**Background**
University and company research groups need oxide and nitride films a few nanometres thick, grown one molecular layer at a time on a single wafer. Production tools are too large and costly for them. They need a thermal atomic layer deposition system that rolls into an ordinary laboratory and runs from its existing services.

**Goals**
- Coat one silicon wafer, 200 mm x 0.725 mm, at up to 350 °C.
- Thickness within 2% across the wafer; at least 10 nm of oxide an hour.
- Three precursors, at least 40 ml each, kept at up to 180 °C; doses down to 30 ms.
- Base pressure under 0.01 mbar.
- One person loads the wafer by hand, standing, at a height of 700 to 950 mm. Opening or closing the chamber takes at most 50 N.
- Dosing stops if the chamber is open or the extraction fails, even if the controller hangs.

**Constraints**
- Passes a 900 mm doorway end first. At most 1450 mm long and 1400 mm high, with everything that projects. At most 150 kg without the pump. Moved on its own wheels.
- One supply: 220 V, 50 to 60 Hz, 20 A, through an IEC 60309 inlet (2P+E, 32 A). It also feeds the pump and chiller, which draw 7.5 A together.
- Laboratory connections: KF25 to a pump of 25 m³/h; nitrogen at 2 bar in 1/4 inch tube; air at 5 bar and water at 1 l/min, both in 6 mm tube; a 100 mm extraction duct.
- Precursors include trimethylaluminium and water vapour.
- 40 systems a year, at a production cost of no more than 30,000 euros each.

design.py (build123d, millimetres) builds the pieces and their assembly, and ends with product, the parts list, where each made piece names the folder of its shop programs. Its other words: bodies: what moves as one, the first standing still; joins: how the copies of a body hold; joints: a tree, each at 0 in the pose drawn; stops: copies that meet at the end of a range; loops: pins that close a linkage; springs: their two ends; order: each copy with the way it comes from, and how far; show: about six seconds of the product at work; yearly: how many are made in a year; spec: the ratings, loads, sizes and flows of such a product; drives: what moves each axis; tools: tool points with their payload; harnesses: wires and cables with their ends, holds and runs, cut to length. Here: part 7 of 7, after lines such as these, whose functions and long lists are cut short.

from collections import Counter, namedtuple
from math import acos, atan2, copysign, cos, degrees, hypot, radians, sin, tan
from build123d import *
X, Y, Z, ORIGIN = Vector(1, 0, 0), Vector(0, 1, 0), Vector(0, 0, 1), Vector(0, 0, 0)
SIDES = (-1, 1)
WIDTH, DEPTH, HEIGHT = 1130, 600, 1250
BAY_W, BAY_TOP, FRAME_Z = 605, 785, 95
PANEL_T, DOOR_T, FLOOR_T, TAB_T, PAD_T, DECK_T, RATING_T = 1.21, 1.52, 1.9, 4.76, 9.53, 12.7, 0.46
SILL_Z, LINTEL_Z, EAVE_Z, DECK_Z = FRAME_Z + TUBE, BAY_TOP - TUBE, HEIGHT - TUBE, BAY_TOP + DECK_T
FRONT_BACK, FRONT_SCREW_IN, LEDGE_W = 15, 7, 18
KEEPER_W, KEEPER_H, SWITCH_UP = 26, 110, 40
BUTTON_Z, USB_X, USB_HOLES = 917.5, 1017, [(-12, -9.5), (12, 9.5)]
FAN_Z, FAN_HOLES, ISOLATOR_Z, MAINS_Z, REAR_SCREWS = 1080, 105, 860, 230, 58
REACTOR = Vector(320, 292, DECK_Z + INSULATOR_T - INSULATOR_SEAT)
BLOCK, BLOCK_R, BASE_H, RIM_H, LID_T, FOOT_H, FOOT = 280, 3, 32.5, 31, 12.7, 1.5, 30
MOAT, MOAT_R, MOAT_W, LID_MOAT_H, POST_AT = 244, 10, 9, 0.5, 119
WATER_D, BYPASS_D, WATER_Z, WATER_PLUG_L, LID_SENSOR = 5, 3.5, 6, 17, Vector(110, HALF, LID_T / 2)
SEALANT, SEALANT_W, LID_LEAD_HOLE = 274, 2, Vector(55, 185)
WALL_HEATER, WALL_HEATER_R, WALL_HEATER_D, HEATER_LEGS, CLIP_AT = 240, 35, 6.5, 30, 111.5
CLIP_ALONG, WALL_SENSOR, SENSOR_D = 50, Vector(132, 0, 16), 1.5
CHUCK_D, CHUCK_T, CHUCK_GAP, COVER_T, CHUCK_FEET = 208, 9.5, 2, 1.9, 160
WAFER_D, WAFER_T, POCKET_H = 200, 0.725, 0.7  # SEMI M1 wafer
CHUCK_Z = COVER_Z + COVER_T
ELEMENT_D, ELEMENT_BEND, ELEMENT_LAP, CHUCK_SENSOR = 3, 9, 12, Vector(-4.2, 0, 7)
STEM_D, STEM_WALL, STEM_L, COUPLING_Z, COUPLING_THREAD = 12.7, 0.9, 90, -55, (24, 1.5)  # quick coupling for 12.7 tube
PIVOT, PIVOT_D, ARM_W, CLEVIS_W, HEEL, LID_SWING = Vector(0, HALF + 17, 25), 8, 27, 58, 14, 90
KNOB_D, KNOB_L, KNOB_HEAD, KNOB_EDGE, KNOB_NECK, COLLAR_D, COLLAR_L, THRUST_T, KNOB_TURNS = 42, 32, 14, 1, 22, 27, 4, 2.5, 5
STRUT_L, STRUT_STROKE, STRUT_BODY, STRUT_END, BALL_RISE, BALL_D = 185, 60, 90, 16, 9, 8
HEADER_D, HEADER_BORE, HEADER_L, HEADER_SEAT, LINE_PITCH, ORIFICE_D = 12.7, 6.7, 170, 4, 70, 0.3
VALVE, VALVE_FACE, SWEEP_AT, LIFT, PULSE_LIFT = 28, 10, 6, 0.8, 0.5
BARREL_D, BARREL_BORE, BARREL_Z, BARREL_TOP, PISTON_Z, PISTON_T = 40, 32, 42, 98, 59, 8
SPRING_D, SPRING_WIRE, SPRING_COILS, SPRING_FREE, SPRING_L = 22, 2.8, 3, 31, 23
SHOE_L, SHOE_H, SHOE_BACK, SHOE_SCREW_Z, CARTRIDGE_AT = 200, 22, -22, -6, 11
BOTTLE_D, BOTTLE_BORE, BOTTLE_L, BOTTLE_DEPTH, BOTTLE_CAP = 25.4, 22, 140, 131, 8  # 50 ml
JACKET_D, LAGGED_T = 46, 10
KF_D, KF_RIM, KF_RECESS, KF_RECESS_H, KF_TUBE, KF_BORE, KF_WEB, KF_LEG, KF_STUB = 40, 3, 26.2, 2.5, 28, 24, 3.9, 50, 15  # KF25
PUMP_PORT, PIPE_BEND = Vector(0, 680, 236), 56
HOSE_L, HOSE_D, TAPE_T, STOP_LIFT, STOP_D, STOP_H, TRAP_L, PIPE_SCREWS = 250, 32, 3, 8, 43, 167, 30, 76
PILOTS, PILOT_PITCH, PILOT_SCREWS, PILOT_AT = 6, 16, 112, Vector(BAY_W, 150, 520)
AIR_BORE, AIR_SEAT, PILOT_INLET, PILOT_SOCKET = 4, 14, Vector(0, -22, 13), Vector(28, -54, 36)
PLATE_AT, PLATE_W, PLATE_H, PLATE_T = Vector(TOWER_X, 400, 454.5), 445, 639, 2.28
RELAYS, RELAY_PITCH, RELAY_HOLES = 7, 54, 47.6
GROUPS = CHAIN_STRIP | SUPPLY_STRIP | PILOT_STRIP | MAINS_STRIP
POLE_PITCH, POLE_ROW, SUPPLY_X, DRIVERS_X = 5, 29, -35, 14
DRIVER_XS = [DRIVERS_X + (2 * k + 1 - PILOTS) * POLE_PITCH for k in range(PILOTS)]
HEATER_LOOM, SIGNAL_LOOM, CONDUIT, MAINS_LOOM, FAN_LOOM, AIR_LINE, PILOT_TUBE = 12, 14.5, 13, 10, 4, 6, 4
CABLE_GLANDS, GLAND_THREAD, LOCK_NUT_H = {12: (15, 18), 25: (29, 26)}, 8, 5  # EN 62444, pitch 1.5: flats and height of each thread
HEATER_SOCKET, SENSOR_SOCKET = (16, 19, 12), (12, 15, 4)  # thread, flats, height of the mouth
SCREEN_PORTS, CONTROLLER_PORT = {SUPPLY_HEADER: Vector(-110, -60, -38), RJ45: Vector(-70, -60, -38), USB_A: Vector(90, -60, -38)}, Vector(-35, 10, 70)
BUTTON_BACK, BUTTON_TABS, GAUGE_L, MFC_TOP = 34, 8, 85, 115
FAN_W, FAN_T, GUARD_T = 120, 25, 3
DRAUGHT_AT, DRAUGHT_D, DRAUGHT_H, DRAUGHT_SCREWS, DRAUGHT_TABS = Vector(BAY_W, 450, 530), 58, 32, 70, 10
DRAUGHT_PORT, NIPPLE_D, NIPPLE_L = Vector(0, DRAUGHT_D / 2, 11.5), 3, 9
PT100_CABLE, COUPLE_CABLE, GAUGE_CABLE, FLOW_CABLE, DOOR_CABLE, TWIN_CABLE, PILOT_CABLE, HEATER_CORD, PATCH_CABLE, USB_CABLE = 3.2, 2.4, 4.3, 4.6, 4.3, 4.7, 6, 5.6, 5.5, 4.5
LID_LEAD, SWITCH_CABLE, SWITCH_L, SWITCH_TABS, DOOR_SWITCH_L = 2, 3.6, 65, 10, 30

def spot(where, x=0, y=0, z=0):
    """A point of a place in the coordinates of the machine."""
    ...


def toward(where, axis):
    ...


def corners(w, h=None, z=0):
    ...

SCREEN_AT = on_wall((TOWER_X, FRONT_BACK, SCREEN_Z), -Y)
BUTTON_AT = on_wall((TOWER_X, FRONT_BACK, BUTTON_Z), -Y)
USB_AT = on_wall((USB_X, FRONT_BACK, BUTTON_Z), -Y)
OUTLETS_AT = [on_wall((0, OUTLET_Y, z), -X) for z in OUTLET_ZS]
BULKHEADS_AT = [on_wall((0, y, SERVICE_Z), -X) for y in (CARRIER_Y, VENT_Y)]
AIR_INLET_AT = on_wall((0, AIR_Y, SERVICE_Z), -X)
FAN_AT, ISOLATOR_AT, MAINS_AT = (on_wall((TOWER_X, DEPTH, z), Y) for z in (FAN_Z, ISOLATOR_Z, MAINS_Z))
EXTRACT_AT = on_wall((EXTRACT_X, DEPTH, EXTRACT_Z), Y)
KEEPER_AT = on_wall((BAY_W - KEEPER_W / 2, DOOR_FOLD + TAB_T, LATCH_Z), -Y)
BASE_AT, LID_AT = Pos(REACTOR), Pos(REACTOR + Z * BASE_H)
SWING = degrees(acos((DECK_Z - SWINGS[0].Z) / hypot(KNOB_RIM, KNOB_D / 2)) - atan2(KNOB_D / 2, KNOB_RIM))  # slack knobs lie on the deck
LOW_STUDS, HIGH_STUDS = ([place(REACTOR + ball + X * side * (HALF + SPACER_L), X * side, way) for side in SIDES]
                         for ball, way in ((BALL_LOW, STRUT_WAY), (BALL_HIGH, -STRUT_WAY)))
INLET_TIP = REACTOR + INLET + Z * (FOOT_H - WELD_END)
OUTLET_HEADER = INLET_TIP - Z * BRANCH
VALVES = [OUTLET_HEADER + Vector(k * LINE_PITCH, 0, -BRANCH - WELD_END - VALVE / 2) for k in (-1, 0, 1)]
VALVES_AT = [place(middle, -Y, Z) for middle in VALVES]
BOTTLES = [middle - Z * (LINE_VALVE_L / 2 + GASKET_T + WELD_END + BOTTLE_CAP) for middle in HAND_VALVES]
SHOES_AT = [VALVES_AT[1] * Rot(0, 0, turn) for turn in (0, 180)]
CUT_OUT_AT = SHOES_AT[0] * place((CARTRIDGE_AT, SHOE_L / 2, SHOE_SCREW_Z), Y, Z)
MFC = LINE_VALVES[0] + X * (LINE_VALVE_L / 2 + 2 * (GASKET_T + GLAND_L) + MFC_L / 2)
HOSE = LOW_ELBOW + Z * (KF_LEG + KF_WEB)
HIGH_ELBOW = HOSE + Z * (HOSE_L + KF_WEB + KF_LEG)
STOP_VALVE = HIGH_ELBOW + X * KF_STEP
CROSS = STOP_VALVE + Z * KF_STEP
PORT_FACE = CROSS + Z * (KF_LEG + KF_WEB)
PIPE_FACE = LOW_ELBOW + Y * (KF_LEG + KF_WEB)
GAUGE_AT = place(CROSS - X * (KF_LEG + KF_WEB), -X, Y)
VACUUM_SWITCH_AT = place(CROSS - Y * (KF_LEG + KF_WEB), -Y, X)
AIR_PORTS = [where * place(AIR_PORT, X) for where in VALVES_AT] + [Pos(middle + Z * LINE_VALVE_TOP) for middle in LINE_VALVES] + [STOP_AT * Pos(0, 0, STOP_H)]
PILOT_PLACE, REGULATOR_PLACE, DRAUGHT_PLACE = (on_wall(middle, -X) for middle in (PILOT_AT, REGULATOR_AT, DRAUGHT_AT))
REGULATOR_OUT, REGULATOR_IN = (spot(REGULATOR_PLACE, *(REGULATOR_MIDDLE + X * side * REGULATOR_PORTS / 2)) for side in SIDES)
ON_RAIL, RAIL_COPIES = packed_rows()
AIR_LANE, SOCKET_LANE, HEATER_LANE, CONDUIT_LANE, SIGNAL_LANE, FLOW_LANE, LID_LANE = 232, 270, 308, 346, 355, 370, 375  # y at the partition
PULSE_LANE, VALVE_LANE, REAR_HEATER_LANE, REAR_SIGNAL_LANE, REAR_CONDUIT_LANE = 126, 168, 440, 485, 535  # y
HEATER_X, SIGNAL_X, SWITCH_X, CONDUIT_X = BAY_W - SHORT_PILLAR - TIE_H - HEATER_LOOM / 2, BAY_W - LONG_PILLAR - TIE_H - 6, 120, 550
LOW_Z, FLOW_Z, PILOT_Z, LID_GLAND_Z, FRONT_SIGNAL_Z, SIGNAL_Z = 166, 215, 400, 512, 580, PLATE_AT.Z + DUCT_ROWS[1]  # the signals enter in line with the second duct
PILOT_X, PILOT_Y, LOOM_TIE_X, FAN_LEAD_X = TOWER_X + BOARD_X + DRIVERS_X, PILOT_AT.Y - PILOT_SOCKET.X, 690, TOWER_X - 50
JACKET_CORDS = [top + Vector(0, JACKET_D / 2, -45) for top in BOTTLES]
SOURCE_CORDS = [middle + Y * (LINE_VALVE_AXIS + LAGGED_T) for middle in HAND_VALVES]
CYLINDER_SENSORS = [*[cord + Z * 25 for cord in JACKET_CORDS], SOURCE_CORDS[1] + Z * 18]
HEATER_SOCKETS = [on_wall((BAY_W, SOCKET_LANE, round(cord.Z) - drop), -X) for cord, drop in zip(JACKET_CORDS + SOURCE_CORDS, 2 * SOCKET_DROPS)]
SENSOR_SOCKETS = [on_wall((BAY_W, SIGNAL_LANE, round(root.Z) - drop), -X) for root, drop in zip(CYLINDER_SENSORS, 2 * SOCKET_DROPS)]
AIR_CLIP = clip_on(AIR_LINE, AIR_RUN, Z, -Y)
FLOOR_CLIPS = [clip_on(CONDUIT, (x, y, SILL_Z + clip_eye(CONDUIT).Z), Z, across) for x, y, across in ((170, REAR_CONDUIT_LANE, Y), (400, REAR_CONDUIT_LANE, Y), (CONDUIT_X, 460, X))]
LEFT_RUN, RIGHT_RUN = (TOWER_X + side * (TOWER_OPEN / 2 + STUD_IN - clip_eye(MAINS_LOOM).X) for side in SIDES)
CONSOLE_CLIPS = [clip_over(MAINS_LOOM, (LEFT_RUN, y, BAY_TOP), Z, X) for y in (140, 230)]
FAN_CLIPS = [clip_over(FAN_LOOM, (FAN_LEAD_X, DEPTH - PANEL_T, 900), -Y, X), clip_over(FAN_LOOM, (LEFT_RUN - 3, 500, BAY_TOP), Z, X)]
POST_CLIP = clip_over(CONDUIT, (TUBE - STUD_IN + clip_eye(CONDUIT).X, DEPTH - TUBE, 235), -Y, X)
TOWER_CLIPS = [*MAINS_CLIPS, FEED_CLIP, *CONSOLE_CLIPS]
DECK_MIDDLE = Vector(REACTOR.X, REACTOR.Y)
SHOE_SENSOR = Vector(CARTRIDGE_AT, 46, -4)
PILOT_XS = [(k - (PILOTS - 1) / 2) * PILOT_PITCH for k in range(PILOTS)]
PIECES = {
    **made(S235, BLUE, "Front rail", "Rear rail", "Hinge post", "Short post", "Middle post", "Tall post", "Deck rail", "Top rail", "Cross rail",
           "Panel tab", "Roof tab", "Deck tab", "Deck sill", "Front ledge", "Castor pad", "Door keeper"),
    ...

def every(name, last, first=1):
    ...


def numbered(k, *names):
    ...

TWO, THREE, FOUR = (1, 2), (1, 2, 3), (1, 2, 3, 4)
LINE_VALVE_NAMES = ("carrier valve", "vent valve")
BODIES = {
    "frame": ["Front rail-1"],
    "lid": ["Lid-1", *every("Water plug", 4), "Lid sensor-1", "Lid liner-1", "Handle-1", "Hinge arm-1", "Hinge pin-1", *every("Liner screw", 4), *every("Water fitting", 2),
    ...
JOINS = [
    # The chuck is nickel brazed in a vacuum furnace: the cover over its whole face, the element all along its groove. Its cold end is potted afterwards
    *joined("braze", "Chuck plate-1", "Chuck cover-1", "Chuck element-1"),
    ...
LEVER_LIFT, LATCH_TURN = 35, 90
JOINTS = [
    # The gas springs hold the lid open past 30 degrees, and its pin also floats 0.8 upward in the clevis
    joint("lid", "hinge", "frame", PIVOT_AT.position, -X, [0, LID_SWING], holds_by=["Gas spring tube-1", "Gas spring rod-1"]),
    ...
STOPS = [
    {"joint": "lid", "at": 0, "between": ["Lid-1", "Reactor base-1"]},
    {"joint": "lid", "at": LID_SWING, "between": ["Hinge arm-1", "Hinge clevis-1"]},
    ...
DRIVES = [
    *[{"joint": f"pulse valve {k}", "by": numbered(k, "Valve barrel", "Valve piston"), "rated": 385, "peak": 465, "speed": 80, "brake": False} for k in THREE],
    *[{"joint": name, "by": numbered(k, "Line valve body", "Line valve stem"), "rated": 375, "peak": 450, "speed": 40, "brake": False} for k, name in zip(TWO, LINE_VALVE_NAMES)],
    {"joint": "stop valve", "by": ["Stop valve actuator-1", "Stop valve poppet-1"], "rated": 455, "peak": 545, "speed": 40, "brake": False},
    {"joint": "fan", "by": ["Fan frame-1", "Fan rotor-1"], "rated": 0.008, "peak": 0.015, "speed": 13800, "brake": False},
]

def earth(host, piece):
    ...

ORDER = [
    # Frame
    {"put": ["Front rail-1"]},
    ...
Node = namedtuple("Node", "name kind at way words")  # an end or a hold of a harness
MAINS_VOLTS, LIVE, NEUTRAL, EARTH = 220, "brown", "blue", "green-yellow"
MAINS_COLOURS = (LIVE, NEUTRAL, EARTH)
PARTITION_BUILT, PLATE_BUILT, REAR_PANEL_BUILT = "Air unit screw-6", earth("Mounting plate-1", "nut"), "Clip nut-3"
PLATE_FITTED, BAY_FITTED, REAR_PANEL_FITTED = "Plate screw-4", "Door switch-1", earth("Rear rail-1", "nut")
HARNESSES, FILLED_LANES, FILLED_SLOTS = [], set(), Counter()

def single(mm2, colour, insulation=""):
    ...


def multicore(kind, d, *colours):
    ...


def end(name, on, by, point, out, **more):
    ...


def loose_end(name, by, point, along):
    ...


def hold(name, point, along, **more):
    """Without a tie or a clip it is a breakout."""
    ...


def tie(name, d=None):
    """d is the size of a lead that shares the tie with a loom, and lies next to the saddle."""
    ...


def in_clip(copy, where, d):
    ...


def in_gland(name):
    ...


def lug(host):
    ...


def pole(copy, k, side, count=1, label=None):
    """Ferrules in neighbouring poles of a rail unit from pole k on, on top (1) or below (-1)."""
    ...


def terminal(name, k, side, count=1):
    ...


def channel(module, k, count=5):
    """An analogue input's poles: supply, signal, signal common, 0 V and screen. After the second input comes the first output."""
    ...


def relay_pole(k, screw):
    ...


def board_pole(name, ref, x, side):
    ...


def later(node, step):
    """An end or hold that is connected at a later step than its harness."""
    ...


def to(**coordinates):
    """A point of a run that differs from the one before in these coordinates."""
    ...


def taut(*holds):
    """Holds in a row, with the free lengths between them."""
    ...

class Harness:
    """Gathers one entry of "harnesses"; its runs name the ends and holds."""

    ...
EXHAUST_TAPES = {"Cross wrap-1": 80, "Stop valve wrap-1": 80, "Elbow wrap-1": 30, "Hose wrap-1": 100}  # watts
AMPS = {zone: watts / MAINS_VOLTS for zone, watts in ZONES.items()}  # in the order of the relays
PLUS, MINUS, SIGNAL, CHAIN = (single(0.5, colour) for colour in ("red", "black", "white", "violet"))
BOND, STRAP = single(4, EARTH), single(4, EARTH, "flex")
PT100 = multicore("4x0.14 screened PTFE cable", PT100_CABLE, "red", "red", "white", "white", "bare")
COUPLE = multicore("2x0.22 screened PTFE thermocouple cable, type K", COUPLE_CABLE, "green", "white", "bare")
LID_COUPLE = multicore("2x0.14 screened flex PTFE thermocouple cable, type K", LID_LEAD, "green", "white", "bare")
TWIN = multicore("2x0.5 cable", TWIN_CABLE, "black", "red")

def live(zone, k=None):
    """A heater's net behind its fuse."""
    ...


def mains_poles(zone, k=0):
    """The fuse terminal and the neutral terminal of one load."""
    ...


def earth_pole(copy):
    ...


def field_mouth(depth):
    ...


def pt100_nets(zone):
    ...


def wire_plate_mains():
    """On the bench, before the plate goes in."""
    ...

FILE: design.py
def wire_plate_control():
    h = Harness("Plate control", PLATE_BUILT)
    h.link("24V", single(0.75, "red"), 3, pole("Power supply-1", 0, 1), terminal("24V", 4, 1))
    h.link("GND", single(0.75, "black"), 3, pole("Power supply-1", 1, 1), terminal("0V", 1, 1))
    for k in THREE:
        h.link("24V", PLUS, 0.35, terminal("24V", k, 1), pole(f"Analogue module-{k}", 10, -1))
        h.link("GND", MINUS, 0.35, terminal("0V", k + 1, 1), pole(f"Analogue module-{k}", 11, -1))
    for k, (load, amps) in enumerate(((terminal("fan", 0, -1), 0.17), (terminal("button", 0, -1), 0.8), (pole("Controller-1", 14, 1), 0.7), (pole("Temperature limiter-1", 0, -1), 0.13))):
        h.link("24V", PLUS, amps, terminal("24V", k, -1), load)
    for k, (load, amps) in enumerate(((terminal("door 0V", 0, 1), 0.02), (pole("Controller-1", 15, 1), 0.5), (pole("Temperature limiter-1", 1, -1), 0.13),
                                      (pole("Contactor-1", 0, -1), 0.17), (pole("Dosing relay-1", 0, -1), 0.03)), 1):
        h.link("GND", MINUS, amps, terminal("0V", k, -1), load)

    # The interlock chain
    for k, name in enumerate(("on", "heat", "draught", "dose")):
        h.link(name.upper(), CHAIN, 0.01, terminal(name, 1, 1), pole("Controller-1", k, 1))
    h.link("DOOR", CHAIN, 0.22, terminal("door", 0, 1), pole("Temperature limiter-1", 7, -1))
    h.link("HEAT", CHAIN, 0.22, pole("Temperature limiter-1", 8, -1), terminal("heat", 0, 1))
    h.link("HEAT", CHAIN, 0.17, terminal("heat", 0, -1), pole("Contactor-1", 0, 1))
    h.link("DOSE", CHAIN, 0.03, terminal("dose", 1, -1), pole("Dosing relay-1", 0, 1))
    h.link("ON", CHAIN, 0.23, terminal("on", 1, -1), pole("Dosing relay-1", 1, 1))
    h.link("PULSE", CHAIN, 0.23, pole("Dosing relay-1", 1, -1), terminal("pulse", 0, 1))

    # Relays and valve board
    for k in range(RELAYS):
        h.link(f"FIRE{k + 1}", SIGNAL, 0.01, pole("Controller-1", k, -1), relay_pole(k, "plus"))
    h.link("GND", MINUS, 0.07, terminal("0V", 7, -1), *[relay_pole(k, "minus") for k in range(RELAYS)])
    for k in TWO:
        h.link(f"FIRE{RELAYS + k}", SIGNAL, 0.01, pole("Controller-1", RELAYS + PILOTS + k - 1, -1), pole(f"Line relay-{k}", 0, 1))
        h.link("GND", MINUS, 0.01, terminal("0V", 4 + k, 1), pole(f"Line relay-{k}", 1, 1))
    for net, lead, amps, start, finish, pin in (
            ("ON>VIN", CHAIN, 0.25, terminal("on", 0, -1), board_pole("VIN", "J1", SUPPLY_X + POLE_PITCH / 2, 1), 1),
            ("GND", MINUS, 0.5, terminal("0V", 0, -1), board_pole("GND", "J1", SUPPLY_X - POLE_PITCH / 2, 1), 2),
            *[(f"IN{k}", SIGNAL, 0.01, pole("Controller-1", RELAYS + k - 1, -1), board_pole(f"IN{k}", "J2", x + POLE_PITCH / 2, 1), 2 * (PILOTS - k) + 1) for k, x in enumerate(DRIVER_XS, 1)]):
        h.duct(lead, start, finish)
        h.wire(net, lead, start, finish, amps, (1, pin))


def wire_mains_feed():
    """Sleeved, as it is live up to the isolator. The earth wire runs unbroken from the inlet to its terminal."""
    h, earthed = Harness("Mains feed", REAR_PANEL_BUILT), later(terminal("PE", 7, 1), REAR_PANEL_FITTED)
    inlet = end("inlet", "Mains inlet-1", "ferrule", spot(MAINS_AT, z=-30), -Y, pins={str(k): spot(MAINS_AT * Rot(0, 0, turn), 12.5, 0, -30) for k, turn in zip(THREE, (30, 150, 270))})
    line = end("isolator line", "Isolator body-1", "ferrule", spot(ISOLATOR_AT, 0, -24, -45), -Z, row=X, pitch=16)
    load = end("isolator load", "Isolator body-1", "ferrule", spot(ISOLATOR_AT, 0, 10, -60), -Y, row=X, pitch=16)
    low, high, rail = (in_clip(f"Rear clip-{k}", where, MAINS_LOOM) for k, where in zip(THREE, TOWER_CLIPS))
    fork, rail = hold("isolator breakout", load.at + Vector(60, -35, 0), X), later(rail, REAR_PANEL_FITTED)
    h.run(inlet, inlet.at - Y * 40, to(z=MAINS_Z + 100), low.at - Z * 40, low, high, cover="sleeve")
    h.run(high, high.at + Z * 30, line.at - Z * 40, line, cover="sleeve")
    h.run(high, high.at + Z * 20, fork.at - Vector(25, 0, 70), fork.at - X * 25, fork)
    h.run(load, to(y=fork.at.Y), fork)
    h.run(fork, 280, rail.at + Vector(-20, 70, 30), rail, cover="sleeve")
    for k, net in zip(TWO, "LN"):
        lead, finish = single(4, MAINS_COLOURS[k - 1]), later(pole("Main breaker-1", k - 1, 1), REAR_PANEL_FITTED)
        h.wire(f"{net}_INLET", lead, inlet, line, 20, (k, k))
        h.wire(f"{net}_MAIN", lead, load, finish, 20, (k, 1))
        h.duct(lead, rail, finish, "top")
    h.wire("PE", BOND, inlet, earthed, pins=(3, 1))
    h.duct(BOND, rail, earthed, "top")


def wire_earths():
    h, floor, start = Harness("Frame earth", earth("Tower floor-1", "nut")), lug("Tower floor-1"), earth_pole("Tower floor-1")
    h.run(start, start.at - Z * 20, to(y=floor.at.Y), to(z=floor.at.Z), floor)
    h.wire("PE", BOND, start, floor)
    h, panel, rail = Harness("Rear panel strap", REAR_PANEL_FITTED), lug("Tower rear panel-1"), lug("Rear rail-1")
    h.run(panel, 260, (panel.at + rail.at) / 2 - Y * 60, rail)
    h.wire("PE", STRAP, panel, rail)
    h, post, door = Harness("Door strap", earth("Door-1", "nut")), lug("Hinge post-1"), lug("Door-1")
    h.run(post, 300, (post.at + door.at) / 2 + Vector(0, 15, -110), door)
    h.wire("PE", STRAP, post, door)


ELEMENT_END = REACTOR + Z * (CHUCK_Z + ELEMENT_D / 2 - STEM_L - 30)

WALL_HEATER_ENDS = REACTOR + Vector(0, WALL_HEATER / 2, FOOT_H + WALL_HEATER_D / 2 - 50)
HEADER_TAPE, CROSS_TAPE = OUTLET_HEADER + Y * (HEADER_D / 2 + LAGGED_T), CROSS + Y * (KF_TUBE / 2 + TAPE_T)
EXHAUST_ROOTS = [CROSS_TAPE + Z * 15, STOP_VALVE + Y * (STOP_D / 2 + TAPE_T), HIGH_ELBOW + Vector(KF_LEG - KF_STUB, KF_TUBE / 2 + TAPE_T), HOSE + Vector(0, HOSE_D / 2 + TAPE_T, HOSE_L - 45)]


def wire_heaters():
    """The fixed heaters' own leads: three branches under the deck, down the partition and through its gland to the fuse terminals."""
    h = Harness("Heaters", earth("Valve hanger-1", "nut"))
    top, *down = (tie(f"heater tie {k}") for k in FOUR)
    exhaust_tie, wall_tie, rear_tie, chuck_tie, front_tie, valve_tie = (tie(f"{name} tie") for name in ("exhaust", "wall", "rear heater", "chuck", "front heater", "valve"))
    gland, mouth = in_gland("Heater gland"), field_mouth(43)
    for branch in (rear_tie, chuck_tie, front_tie):
        h.run(branch, to(x=top.at.X, y=top.at.Y), top, cover="sleeve")
    h.run(top, *down, to(z=LOW_Z), gland, to(x=LOOM_TIE_X), mouth.at - X * 25, mouth, cover="sleeve")

    def both_leads(heater, mm2, insulation, amps, zone, k=None):
        for pin, net, colour, finish in zip(TWO, (live(zone, k), "N"), MAINS_COLOURS, mains_poles(zone, k or 0)):
            h.land(net, single(mm2, colour, insulation), heater, mouth, finish, amps, pin)

    # Rear: exhaust tapes and wall heater
    tapes = [end(copy, copy, "lead", root, Y, row=Z, pitch=3) for copy, root in zip(EXHAUST_TAPES, EXHAUST_ROOTS)]
    wall = end("wall heater", "Wall heater-1", "lead", WALL_HEATER_ENDS, -Z, row=X, pitch=10)
    gather = hold("exhaust breakout", Vector(CROSS.X - 35, REAR_HEATER_LANE, STOP_VALVE.Z + 35), Z)
    h.run(tapes[0], to(y=REAR_HEATER_LANE), to(z=exhaust_tie.at.Z), exhaust_tie, cover="sleeve")
    for tape in tapes[1:]:
        h.run(tape, to(y=REAR_HEATER_LANE), to(x=gather.at.X), gather, cover="sleeve")
    h.run(gather, to(z=exhaust_tie.at.Z), exhaust_tie, wall_tie, to(x=HEATER_X), rear_tie, cover="sleeve")
    h.run(wall, wall.at - Z * 25, wall_tie.at - Vector(45, 0, 25), wall_tie.at - X * 20, wall_tie, cover="sleeve")
    for k, (tape, watts) in enumerate(zip(tapes, EXHAUST_TAPES.values())):
        both_leads(tape, 0.5, "silicone", watts / MAINS_VOLTS, "exhaust", k)
    both_leads(wall, 0.75, "PTFE", AMPS["wall"], "wall")

    # Middle: the chuck stands on ceramic, so its heater's sheath earths it
    chuck, base = end("chuck element", "Chuck element-1", "lead", ELEMENT_END + X, -Z, row=Y, pitch=1.7), lug("Reactor base-1")
    h.run(chuck, chuck.at - Z * 18, to(x=chuck.at.X + 45), to(y=HEATER_LANE, z=chuck_tie.at.Z), chuck_tie, cover="sleeve")
    h.run(base, base.at + X * 18, to(y=HEATER_LANE, z=chuck_tie.at.Z), chuck_tie)
    both_leads(chuck, 0.75, "PTFE", AMPS["chuck"], "chuck")
    h.land("PE", single(0.75, EARTH, "PTFE"), chuck, mouth, earth_pole("Chuck element-1"), pin=3)

    # Front: header tape and valve block
    header, hanger = end("header tape", "Header wrap-1", "lead", HEADER_TAPE + X * LINE_PITCH, Y, row=X, pitch=3), lug("Valve hanger-1")
    corner = front_tie.at - Y * 25
    h.run(header, to(y=corner.Y), corner, front_tie, cover="sleeve")
    h.run(hanger, to(y=corner.Y), corner, front_tie)
    h.run(valve_tie, to(z=corner.Z), corner - Y * 30, front_tie, cover="sleeve")
    both_leads(header, 0.5, "silicone", AMPS["header"], "header")
    for host in ("Reactor base-1", "Valve hanger-1"):
        h.land("PE", single(2.5, EARTH, "silicone"), lug(host), mouth, earth_pole(host))

    # The cartridges' leads are joined in four closed-end crimps beyond the tie, away from the heat. The cut-out's receptacles are nickel-plated steel
    cut_out = end("cut-out", "Thermal cut-out-1", "spade 4.8", spot(CUT_OUT_AT, z=20), -X, row=Z, pitch=10)
    feed, star, *middles = (loose_end(f"{name} crimp", "splice", valve_tie.at + offset, Z) for name, offset in zip(("live", "neutral", "left pair", "right pair"), corners(16, z=38)))
    brown, blue, white = (single(0.5, colour, "PTFE") for colour in (LIVE, NEUTRAL, "white"))
    level, amps = VALVES[1].Z + 45, AMPS["valves"]
    forks = [hold(f"{name} breakout", Vector(VALVES[1].X + side * LINE_PITCH / 2 + 18, VALVE_LANE, level), X) for name, side in zip(("left", "right"), SIDES)]
    h.run(cut_out, cut_out.at - X * 28, to(y=VALVE_LANE, z=level), *forks, to(x=valve_tie.at.X), valve_tie, cover="sleeve")
    for k, fork, middle, numbers in zip(TWO, forks, middles, ((3, 2), (4, 1))):
        for side, number, net, crimp in zip(SIDES, numbers, ("L_CARTRIDGES", "N"), (feed, star)):
            copy, root = f"Cartridge heater-{number}", VALVES[1] + Vector((k - 1.5) * LINE_PITCH, -VALVE_FACE - 6, side * CARTRIDGE_AT)
            cartridge = end(copy, copy, "lead", root, -Y, row=X, pitch=1.6)
            h.run(cartridge, to(y=VALVE_LANE + 2 * side), to(y=VALVE_LANE, z=level), fork, cover="sleeve")
            h.wire(net, white, cartridge, crimp, amps / 2)
            h.wire(f"PAIR{k}", white, cartridge, middle, amps / 2, (2, 1))
    for crimp in (feed, star, *middles):
        h.run(valve_tie, valve_tie.at + Z * 10, crimp.at - Z * 14, crimp)
    fuse, neutral = mains_poles("valves")
    h.land(live("valves"), brown, cut_out, mouth, fuse, amps)
    h.wire("L_CARTRIDGES", brown, cut_out, feed, amps, (2, 1))
    h.land("N", blue, star, mouth, neutral, amps)


CYLINDER_HEATERS = [*[(f"Bottle jacket-{k}", f"jacket {k}", None) for k in THREE], *[(f"Source wrap-{k + 1}", "source", k) for k in range(3)]]  # copy, zone, which of its fuses
MEASURED = [*CYLINDER_HEATERS[:3], CYLINDER_HEATERS[4]]  # the middle source tape's thermometer stands for all three; the others' stay under the lagging as spares


def wire_sockets():
    """From the back of the partition's sockets to the mounting plate."""
    h, floor_tie, mouth = Harness("Heater sockets", PLATE_FITTED), tie("socket tie"), field_mouth(65)
    backs = [end(copy, copy, "lead", spot(where, z=-GLAND_THREAD - 4), X, row=Y, pitch=3) for copy, where in zip(every("Heater socket", 6), HEATER_SOCKETS)]
    forks = [hold(f"breakout {k}", back.at + Vector(22, 0, -18), Z) for k, back in enumerate(backs[:-1], 1)]
    h.run(*forks[::-1], to(z=floor_tie.at.Z), floor_tie, floor_tie.at + X * 18, mouth.at - X * 18, mouth, cover="ties")
    for back, fork, (_, zone, k) in zip(backs, forks + forks[-1:], CYLINDER_HEATERS):
        h.run(back, to(x=fork.at.X), fork)
        for pin, net, colour, finish in zip(THREE, (live(zone, k), "N", "PE"), MAINS_COLOURS, (*mains_poles(zone, k or 0), earth_pole(back.name))):
            h.land(net, single(0.75, colour), back, mouth, finish, AMPS[zone] / len(GROUPS[zone]) * (net != "PE"), pin)
    h = Harness("Sensor sockets", PARTITION_BUILT)
    for k, (where, (_, zone, _)) in enumerate(zip(SENSOR_SOCKETS, MEASURED)):
        copy = f"Sensor socket-{k + 1}"
        back, finish = end(copy, copy, "solder", spot(where, z=-GLAND_THREAD - 4), X, row=Y, pitch=1.5), later(channel(1 + k // 2, k % 2), PLATE_FITTED)
        h.duct(PT100, back, finish, "side")
        h.cable(PT100, back, finish, pt100_nets(zone))


def wire_cylinders():
    """Jackets and source tapes come off with each change of cylinder, so their leads plug in. The sockets are dead while the door is open."""
    cord, keyed = multicore("3x0.5 silicone cable", HEATER_CORD, *MAINS_COLOURS), "a coloured ring with the line's number on plug and socket"
    h = Harness("Cylinder heater cords", "Source wrap-3")
    for n, (root, where, length, (copy, zone, k)) in enumerate(zip(JACKET_CORDS + SOURCE_CORDS, HEATER_SOCKETS, 2 * (280, 185, 105), CYLINDER_HEATERS), 1):
        heater = end(copy, copy, "lead", root, Y)
        plug = end(f"{copy} plug", f"Heater socket-{n}", "M12 power 3", spot(where, z=HEATER_SOCKET[2]), -X, row=Y, keyed=keyed)
        h.run(heater, length, Vector(root.X + 35, SOCKET_LANE, plug.at.Z), plug)
        h.cable(cord, heater, plug, (live(zone, k), "N", "PE"), AMPS[zone] / len(GROUPS[zone]))
    h = Harness("Cylinder sensor leads", "Source wrap-3")
    for n, (root, where, length, (copy, zone, _)) in enumerate(zip(CYLINDER_SENSORS, SENSOR_SOCKETS, (340, 255, 180, 270), MEASURED), 1):
        sensor = end(copy, copy, "lead", root, Y)
        plug = end(f"{copy} plug", f"Sensor socket-{n}", "push-pull 5", spot(where, z=SENSOR_SOCKET[2]), -X, row=Y, keyed="each pair has its own keyway")
        h.run(sensor, length, Vector(root.X + 45, SIGNAL_LANE - 25, plug.at.Z), plug)
        h.cable(PT100, sensor, plug, pt100_nets(zone))


def wire_limit_input(h, lead, sensor, zone, gland, entry):
    """A thermocouple's lead from its gland on: it reaches the limiter without a joint."""
    finish = pole("Temperature limiter-1", 3 * ("CHUCK", "WALL", "LID").index(zone), 1, 3)
    h.duct(lead, gland, finish, entry)
    h.cable(lead, sensor, finish, (f"K_{zone}_P", f"K_{zone}_N", "SCREEN"))


def wire_signals():
    """Thermometers, limit thermocouples, gauge and interlock switches, through one gland straight into the second duct."""
    h, gland = Harness("Sensors and interlocks", BAY_FITTED), in_gland("Signal gland")
    switch_tie, gauge_tie, cross_tie, rear_tie, reactor_tie, signal_tie, door_tie = (tie(f"{name} tie") for name in ("switch", "gauge", "cross", "rear signal", "reactor", "signal", "door"))
    level, entrance = reactor_tie.at.Z, Vector(SIGNAL_X, SIGNAL_LANE, SIGNAL_Z)
    fork = hold("gland breakout", entrance + X * 45, X)

    # Rear
    vacuum = end("vacuum switch", "Vacuum switch-1", "spade 6.3", spot(VACUUM_SWITCH_AT, z=SWITCH_L), -Y, row=X, pitch=SWITCH_TABS)
    gauge = end("gauge", "Pirani gauge-1", "M12 5", spot(GAUGE_AT, z=GAUGE_L), -X, row=Y)
    cross = end("exhaust Pt100", "Cross wrap-1", "lead", CROSS_TAPE - Z * 10, Y)
    h.run(vacuum, vacuum.at - Y * 40, to(x=SWITCH_X, z=switch_tie.at.Z), switch_tie, to(y=REAR_SIGNAL_LANE - 70), to(y=REAR_SIGNAL_LANE, z=gauge_tie.at.Z), gauge_tie)
    h.run(gauge, gauge.at - X * 72, to(y=REAR_SIGNAL_LANE, z=gauge_tie.at.Z), gauge_tie)
    h.run(cross, to(y=REAR_SIGNAL_LANE), cross_tie.at - X * 25, cross_tie)
    h.run(gauge_tie, cross_tie, rear_tie, to(x=SIGNAL_X), to(y=SIGNAL_LANE), signal_tie, entrance, fork, gland, cover="ties")

    # Middle
    chuck = end("chuck Pt100", "Chuck thermometer-1", "lead", REACTOR + CHUCK_SENSOR + Z * (CHUCK_Z - 150), -Z)
    wall = end("wall Pt100", "Thermometer-1", "lead", REACTOR + WALL_SENSOR - Z * 60, -Z)
    header = end("header Pt100", "Header wrap-1", "lead", HEADER_TAPE + X * LINE_PITCH / 2, Y)
    chuck_limit = end("chuck thermocouple", "Chuck element-1", "lead", ELEMENT_END + Vector(0, 3, 12), Y)
    wall_limit = end("wall thermocouple", "Wall heater-1", "lead", WALL_HEATER_ENDS + Vector(5 + WALL_HEATER_D / 2, 0, 5), X)
    join = reactor_tie.at - X * 90
    h.run(chuck, chuck.at - Z * 25, to(x=chuck.at.X + 40, y=SIGNAL_LANE), join, reactor_tie)
    h.run(wall, to(z=level), to(y=SIGNAL_LANE), reactor_tie)
    h.run(header, header.at + Y * 40, to(y=SIGNAL_LANE, z=level), reactor_tie)
    h.run(chuck_limit, chuck_limit.at + Y * 35, join, reactor_tie)
    h.run(wall_limit, wall_limit.at + X * 30, join, reactor_tie)
    h.run(reactor_tie, to(x=SIGNAL_X), signal_tie, cover="ties")

    # Front, and the partition
    valves = end("valve block Pt100", "Thermometer-2", "lead", spot(SHOES_AT[1], *(SHOE_SENSOR + Z * 60)), -Y)
    door = end("door switch", "Door switch-1", "M12 5", spot(KEEPER_AT, 0, SWITCH_UP, -DOOR_SWITCH_L), Y, row=Z, exit=-X)
    draught = end("extract switch", "Extract switch-1", "spade 6.3", spot(DRAUGHT_PLACE, z=DRAUGHT_H), -X, row=Z, pitch=DRAUGHT_TABS)
    h.run(valves, valves.at - Y * 25, to(z=valves.at.Z - 42), to(x=door_tie.at.X), door_tie.at - Y * 25, door_tie)
    h.run(door, Vector(door_tie.at.X, door.at.Y + 25, door.at.Z), door_tie.at - Y * 25, door_tie)
    h.run(door_tie, to(y=SOCKET_LANE), entrance, fork, cover="ties")
    h.run(draught, to(x=SIGNAL_X - 5), entrance, fork)

    for lead, start, finish, nets, amps, pins in (
            (multicore("4x0.14 screened cable", GAUGE_CABLE, "brown", "white", "black", "blue", "bare"), gauge, channel(3, 3),
             ("GAUGE_24V", "PRESSURE", "PRESSURE_COM", "GND", "SCREEN"), 0.04, (1, 2, 4, 3, 5)),
            (multicore("3x0.34 cable", DOOR_CABLE, "brown", "black", "blue"), door, terminal("on", 2, -1, 3), ("ON", "DOOR", "GND"), 0.24, (1, 4, 3)),
            (TWIN, draught, terminal("heat", 1, -1, 2), ("HEAT", "DRAUGHT"), 0.05, None),
            (multicore("2x0.5 PTFE cable", SWITCH_CABLE, *TWIN.colours), vacuum, terminal("draught", 1, -1, 2), ("DRAUGHT", "DOSE"), 0.04, None),
            *[(PT100, sensor, channel(1 + k // 2, 2 + k % 2), pt100_nets(zone), 0.001, None)
              for k, (zone, sensor) in enumerate((("chuck", chuck), ("wall", wall), ("valves", valves), ("exhaust", cross), ("header", header)))]):
        h.duct(lead, gland, finish, "row")
        h.cable(lead, start, finish, nets, amps, pins)
    wire_limit_input(h, COUPLE, chuck_limit, "CHUCK", gland, "row")
    wire_limit_input(h, COUPLE, wall_limit, "WALL", gland, "row")


def wire_lid():
    """Fine-stranded, in a loop behind the hinge. It shares the sensors' ties but has its own gland, so that it can be drawn out when the lid comes off."""
    h, gland = Harness("Lid thermocouple", BAY_FITTED), in_gland("Lid cable gland")
    first, second = tie("rear signal tie", LID_LEAD), tie("signal tie", LID_LEAD)
    lid = end("lid thermocouple", "Lid sensor-1", "lead", spot(LID_AT, *LID_SENSOR) + Y * 8, Y)
    bush = hold("deck bush", DECK_MIDDLE + LID_LEAD_HOLE + Z * DECK_Z, Z, by="Cable bush-1")
    h.run(lid, 105, lid.at + Vector(-25, 35, -5), bush, 120, first, 245, first.at + Vector(80, -25, 0), second.at + Vector(0, 20, 55), second, 185, gland)
    wire_limit_input(h, LID_COUPLE, lid, "LID", gland, "side")


def wire_flow_controller():
    h, lead = Harness("Flow controller cable", PLATE_FITTED), multicore("5x0.14 screened cable", FLOW_CABLE, "brown", "green", "grey", "white", "bare", "yellow")
    plug, finish = end("flow controller", "Flow controller case-1", "D-sub 9", MFC + Z * MFC_TOP, Z, row=X, keyed="female, and the pilot cable's is male"), channel(3, 1, 6)
    first, second, gland = tie("flow tie 1"), tie("flow tie 2"), in_gland("Flow cable gland")
    h.run(plug, plug.at + Z * 68, to(y=MFC.Y + 65), to(y=FLOW_LANE, z=first.at.Z), first, second, second.at + X * 30, to(x=BAY_W - 35, z=FLOW_Z), gland)
    h.duct(lead, gland, finish, "side")
    h.cable(lead, plug, finish, ("MFC_24V", "FLOW", "FLOW_COM", "GND", "SCREEN", "FLOW_SET"), 0.21, (3, 2, 7, 4, 9, 6))


def wire_pilots():
    """Pins 1 to 6 are the coils, 8 the pulse valves' common and 9 that of the other three."""
    h, lead = Harness("Pilot cable", PLATE_FITTED), multicore("8x0.25 cable", PILOT_CABLE, "white", "brown", "green", "yellow", "grey", "pink", "blue", "red")
    plug = end("pilot manifold", "Pilot manifold-1", "D-sub 9", spot(PILOT_PLACE, *PILOT_SOCKET), -Z, row=Y, keyed="male, and the flow controller's is female")
    first, second, board, pulse = tie("pilot tie 1"), tie("pilot tie 2"), board_pole("pilots", "J3", DRIVERS_X, -1), terminal("pulse", 0, -1)
    stripped, nets = loose_end("jacket end", "strip", second.at + Y * 20, Y), [*[f"OUT{k + 1}" for k in range(PILOTS)], "PULSE", "+24V"]
    h.run(plug, to(z=PILOT_Z), in_gland("Pilot cable gland"), to(x=first.at.X), to(z=first.at.Z), first, first.at + Y * 20, second.at - Y * 70, second, stripped)
    h.run(stripped, to(y=board.at.Y), board)
    h.run(stripped, to(y=PLATE_AT.Y - 8), to(x=pulse.at.X - 18), to(z=pulse.at.Z - 18), pulse.at - Z * 18, pulse)
    h.cable(lead, plug, stripped, nets, 0.23, (1, 2, 3, 4, 5, 6, 8, 9))
    for k, (finish, pin, amps) in enumerate([*[(board, 2 * n + 2, 0.08) for n in range(PILOTS)], (pulse, 1, 0.23), (board, 7, 0.23)]):
        h.wire(nets[k], single(0.25, lead.colours[k]), stripped, finish, amps, (k + 1, pin))


def wire_console():
    """Its loops let the screen panel come forward to be unplugged."""
    h = Harness("Console", "Clip nut-7")
    front, rear = (in_clip(f"Rear clip-{k}", where, MAINS_LOOM) for k, where in enumerate(CONSOLE_CLIPS, 4))
    supply, network, host = (end(f"screen {name}", "Screen case-1", by, spot(SCREEN_AT, *port), Y, row=X)
                             for name, by, port in zip(("supply", "network", "USB"), ("pluggable 5.08 2", "RJ45", "USB-A"), SCREEN_PORTS.values()))
    button = end("button", "Button body-1", "spade 2.8", spot(BUTTON_AT, z=-BUTTON_BACK - 7), Y, row=X, pitch=BUTTON_TABS)
    controller = end("controller network", "Controller-1", "RJ45", spot(ON_RAIL["Controller"][0], *CONTROLLER_PORT), -Y, row=X)
    fork = hold("screen breakout", Vector(LEFT_RUN + 70, FRONT_BACK + 115, BUTTON_Z), X)
    for start, length in ((supply, 130), (network, 150), (button, 190)):
        h.run(start, length, fork)
    h.run(fork, 210, front.at + Vector(10, -50, 55), front, cover="ties")
    h.run(front, rear, cover="ties")
    first, second = tie("network tie 1"), tie("network tie 2")
    h.run(rear, to(y=first.at.Y), to(x=first.at.X - 20, z=first.at.Z), first, second, to(x=controller.at.X), to(y=controller.at.Y - 55), to(z=controller.at.Z), controller)
    h.cable(multicore("Cat6 patch cable", PATCH_CABLE), network, controller)
    for start, finish, nets, amps, pins in ((supply, terminal("0V", 7, 1, 2), ("GND", "24V"), 0.75, (2, 1)), (button, terminal("button", 0, 1, 2), ("BUTTON", "ON"), 0.8, None)):
        h.duct(TWIN, rear, finish, "top")
        h.cable(TWIN, start, finish, nets, amps, pins)
    h, socket = Harness("USB lead", "USB screw-2"), end("front socket", "USB socket-1", "USB-B", spot(USB_AT, z=-28), Y, row=X)
    h.run(host, 200, socket)
    h.cable(multicore("USB cable", USB_CABLE), host, socket)


def wire_fan():
    """The fan comes with its plug."""
    root = Vector(FAN_LEAD_X, DEPTH - FAN_T / 2, FAN_Z - FAN_W / 2)
    middle = root - Z * 60
    fan = end("fan", "Fan frame-1", "lead", root, -Z, row=X, pitch=1.5)
    plug = Node("plug", "ends", middle, Z, {"by": "JST SM 2", "at": middle, "out": Z, "row": X, "mates": "Fan supply.socket"})
    socket = Node("socket", "ends", middle, -Z, {"by": "JST SM 2", "at": middle, "out": -Z, "row": X, "mates": "Fan lead.plug"})
    own, h = Harness("Fan lead", REAR_PANEL_BUILT), Harness("Fan supply", REAR_PANEL_FITTED)
    panel, rail = (in_clip(f"Small clip-{k}", where, FAN_LOOM) for k, where in zip(TWO, FAN_CLIPS))
    own.run(fan, 50, plug)
    h.run(socket, 51, panel, 310, Vector(FAN_LEAD_X - 80, DEPTH - 50, BAY_TOP), rail, cover="sleeve")
    for pin, net, lead, finish in ((1, "FAN", PLUS, terminal("fan", 0, 1)), (2, "GND", MINUS, terminal("0V", 0, 1))):
        own.wire(net, single(0.25, *lead.colours), fan, plug, 0.17, (pin, pin))
        h.wire(net, single(0.25, *lead.colours), socket, finish, 0.17, (pin, 1))
        h.duct(lead, rail, finish, "top")


def wire_outlets():
    """They stay live with the door open, so their wires cross the bay in conduit."""
    nets, leads = ("L_OUTLETS", "N", "PE"), [single(1.5, colour) for colour in MAINS_COLOURS]
    ins, outs = ([end(f"{copy} {name}", copy, "ferrule", spot(where, 0, 4 * side, 5), X, row=Y, pitch=4) for copy, where in zip(("Outlet-1", "Pump outlet-1", "Outlet-2"), OUTLETS_AT)]
                 for name, side in zip(("in", "out"), SIDES))
    h = Harness("Outlet links", "Outlet screw-6")
    for start, finish in zip(outs, ins[1:]):
        h.run(start, to(x=26), to(z=finish.at.Z), finish, cover="sleeve")
        for pin, net, lead in zip(THREE, nets, leads):
            h.wire(net, lead, start, finish, 8.6 * (net != "PE"), (pin, pin))
    h, post, mouth, panel = Harness("Outlet feed", "Clip nut-8"), in_clip("Post clip-1", POST_CLIP, CONDUIT), field_mouth(26), lug("End panel-1")
    left, right, last = (in_clip(f"Loom clip-{k}", where, CONDUIT) for k, where in zip(THREE, FLOOR_CLIPS))
    gland = in_gland("Conduit gland")
    h.run(ins[0], 190, ins[0].at + Vector(55, 30, -10), post, cover="sleeve")
    h.run(panel, 190, post.at + Vector(0, -35, 50), post)
    h.run(post, post.at - Z * 25, to(y=REAR_CONDUIT_LANE, z=left.at.Z), left, right, to(x=CONDUIT_X), last, last.at - Y * 25, to(y=CONDUIT_LANE, z=LOW_Z), gland, cover="conduit 10")
    h.run(gland, to(x=PILOT_X), mouth.at - X * 15, mouth, cover="ties")
    for pin, net, lead, finish in zip(THREE, nets, leads, (*mains_poles("outlets"), earth_pole("Outlet-1"))):
        h.land(net, lead, ins[0], mouth, finish, 8.6 * (net != "PE"), pin)
    h.land("PE", single(2.5, EARTH), panel, mouth, earth_pole("End panel-1"))

def pipe_air():
    line, tube = multicore("blue PU hose 6x4", AIR_LINE), multicore("blue PU hose 4x2.5", PILOT_TUBE)
    hot_tube = multicore("white PFA hose 4x2.5", PILOT_TUBE)  # for the actuators of the heated valves
    h = Harness("Air feed", PARTITION_BUILT)
    start, finish = end("regulator out", "Filter regulator-1", "fitting", REGULATOR_OUT, Y), end("manifold", "Pilot manifold-1", "fitting", spot(PILOT_PLACE, *(PILOT_INLET - Y * AIR_SEAT)), -Z)
    h.run(start, 260, start.at + Vector(0, 32, 50), finish)
    h.cable(line, start, finish)
    h = Harness("Air supply", "Vent lead-1")
    start, finish = end("bulkhead", "Air bulkhead-1", "fitting", spot(AIR_INLET_AT, z=-22), X), end("regulator in", "Filter regulator-1", "fitting", REGULATOR_IN, -Y)
    h.run(start, 300, in_clip("Air line clip-1", AIR_CLIP, AIR_LINE), 325, finish.at - Vector(30, 45, 40), finish)
    h.cable(line, start, finish)

    names = [*[f"pulse valve {k}" for k in THREE], *LINE_VALVE_NAMES, "stop valve"]
    ports = [end(name, f"Air fitting-{k}", "fitting", spot(where, z=16.7), toward(where, Z)) for k, (name, where) in enumerate(zip(names, AIR_PORTS), 1)]
    pilots = [end(f"pilot {k}", "Pilot manifold-1", "fitting", spot(PILOT_PLACE, x, 34, 13), Z) for k, x in enumerate(PILOT_XS[::-1], 1)]
    h, left, right = Harness("Pulse valve tubes", BAY_FITTED), tie("pulse tie 1"), tie("pulse tie 2")
    h.run(*taut(left, right))
    for port, pilot, first, up, down in zip(ports, pilots, (left, left, right), (175, 118, 134), (192, 190, 192)):
        h.run(port, up, first)
        h.run(right, down, pilot)
        h.cable(hot_tube, port, pilot)
    h, ties = Harness("Line valve tubes", BAY_FITTED), [tie(f"air tie {k}") for k in range(1, 7)]
    carrier, vent, stop = ports[3:]
    h.run(carrier, 225, carrier.at + Vector(0, 30, 25), ties[0].at + Vector(-60, 0, 50), ties[0])
    h.run(vent, 345, vent.at + Vector(-15, -35, 25), ties[0].at + Vector(-85, 50, 20), ties[0])
    h.run(stop, 390, ties[1].at + Vector(-65, 30, 60), ties[1])
    h.run(*taut(*ties[:3]), 195, *taut(*ties[3:]), cover="ties")
    for port, pilot, length, lead in zip(ports[3:], pilots[3:], (120, 100, 85), (tube, tube, hot_tube)):
        h.run(ties[-1], length, pilot)
        h.cable(lead, port, pilot)

    h = Harness("Extract sensing tube", BAY_FITTED)
    start = end("switch", "Extract switch-1", "fitting", spot(DRAUGHT_PLACE, *(DRAUGHT_PORT + Y * NIPPLE_L)), Z)
    finish = end("nipple", "Extract nipple-1", "fitting", spot(EXTRACT_AT, z=-FLOOR_T - 3 - NIPPLE_L), -Y)
    h.run(start, 100, tie("draught tie"), 225, finish)
    h.cable(tube, start, finish)


for lay in (wire_flow_controller, wire_signals, wire_lid, wire_console, wire_mains_feed, wire_outlets, wire_heaters, wire_sockets, wire_plate_mains, wire_plate_control,
            wire_fan, wire_pilots, wire_cylinders, wire_earths, pipe_air):  # the stiffest take their lanes first
    lay()


def flow(gas, bar, source, valve, lift, also_open=None):
    """From a source through its valve, the reactor and the stop valve to the pump port."""
    others = {"stop valve": STOP_LIFT, **(also_open or {})}
    return {"of": gas, "bar": bar, "in": source, "out": PUMP_PORT + X * 25, "open": others | {valve: lift}, "shut": others | {valve: 0}}


CLAMPED = {f"clamp {k}": SWING for k in TWO}
TIGHT = {f"knob {k}": 360 * KNOB_TURNS for k in TWO}

product = {
    "name": "Atomic layer deposition system",
    "yearly": 40,
    "pieces": PIECES,
    "bodies": BODIES,
    "joins": JOINS,
    "joints": JOINTS,
    "stops": STOPS,
    "loops": [{"between": [f"strut rod {k}", "lid"], "at": spot(high, z=BALL_RISE), "axis": X} for k, high in zip(TWO, HIGH_STUDS)],
    "springs": [{"copy": f"Valve spring-{k}", "from": [f"pulse valve {k}", spot(where, z=PISTON_Z + PISTON_T)], "to": ["frame", spot(where, z=PISTON_Z + PISTON_T + SPRING_L)]}
                for k, where in zip(THREE, VALVES_AT)],
    "drives": DRIVES,
    "tools": [{"on": "Chuck plate-1", "at": REACTOR + Z * (CHUCK_Z + CHUCK_T - POCKET_H), "payload_kg": 0.5}],
    "harnesses": HARNESSES,
    "order": ORDER,
    "show": [
        {"move": {"isolator": 90, "button": 2.5, "vent valve": LIFT, "latch lever": LEVER_LIFT}, "seconds": 0.3},
        {"move": {"latch": LATCH_TURN, "vent valve": 0}, "seconds": 0.3},
        {"move": {"lid": LID_SWING, "door": 110}, "seconds": 1.3},
        {"move": {f"hand valve {k}": 90 for k in THREE}, "seconds": 0.5},
        {"move": {"lid": 0}, "seconds": 1},
        {"move": CLAMPED, "seconds": 0.5},
        {"move": TIGHT | {"stop valve": STOP_LIFT, "carrier valve": LIFT, "fan": 720}, "seconds": 0.6},
        {"move": {"door": 0}, "seconds": 0.8},
        {"move": {"latch": 0}, "seconds": 0.2},
        {"move": {"latch lever": 0}, "seconds": 0.2},
        *[{"move": {f"pulse valve {k}": lift}, "seconds": 0.1} for k in THREE for lift in (PULSE_LIFT, 0)],
    ],
    "spec": {
        "grams": 135500,
        "size": [None, None, HEIGHT],
        "volts": 220,
        "watts": 4400,  # 2500 for the machine, the rest for its outlets
        "wafer": WAFER_D,
        "mbar": 0.007,
        "bake_c": 150,
        "range_c": [20, 400],
        "vacuum": ["Reactor base-1", "Lid-1", "Outlet port-1", "Stem port-1", "Chuck plate-1", "Chuck cover-1", "Chuck stem-1", "Moat tube-1", "Exhaust pipe-1",
                   *every("Header", 2), *every("Valve body", 3), *every("Bottle", 3)],
        "wetted": ["Reactor base-1", "Lid-1", "Lid liner-1", "Chuck plate-1", "Chuck cover-1", "Trap-1", "Trap foil-1", "Header-1", *every("Valve body", 3), *every("Valve seat", 3), *every("Bottle", 3)],
        "meets": ["trimethylaluminium", "water vapour", "N2"],
        "hot": {"Chuck element-1": 400, **dict.fromkeys([*every("Cartridge heater", 4), *every("Bottle jacket", 3), *every("Source wrap", 3), "Header wrap-1"], 200),
                **dict.fromkeys(numbered(1, "Wall heater", "Cross wrap", "Stop valve wrap", "Elbow wrap", "Hose wrap"), 150)},
        "loads": [{"in": barrel, "bar": 6} for barrel in every("Valve barrel", 3)],
        "flows": [
            *[flow("nitrogen", 2, bulkhead.position, valve, LIFT) for bulkhead, valve in zip(BULKHEADS_AT, LINE_VALVE_NAMES)],
            *[flow("precursor vapour", 1, top - Z * BOTTLE_DEPTH / 2, f"pulse valve {k}", PULSE_LIFT, {f"hand valve {k}": 90}) for k, top in zip(THREE, BOTTLES)],
            {"of": "water", "bar": 2, "in": spot(LID_AT, -POST_AT, POST_AT, LID_T + 25), "out": spot(LID_AT, POST_AT, POST_AT, LID_T + 25), "bore": 3},
        ],
        "mates": [
            ["Pipe flange-2", "KF25 flange", PUMP_PORT, -X],
            ["Pipe flange-1", "KF25 flange", PIPE_FACE, -Y],
            ["Outlet port-1", "KF25 flange", PORT_FACE, -Z],
            ["Chuck plate-1", "wafer pocket 200"],
            ["Male end-1", "face seal 1/4 male", INLET_TIP, -Z],
        ],
    },
}
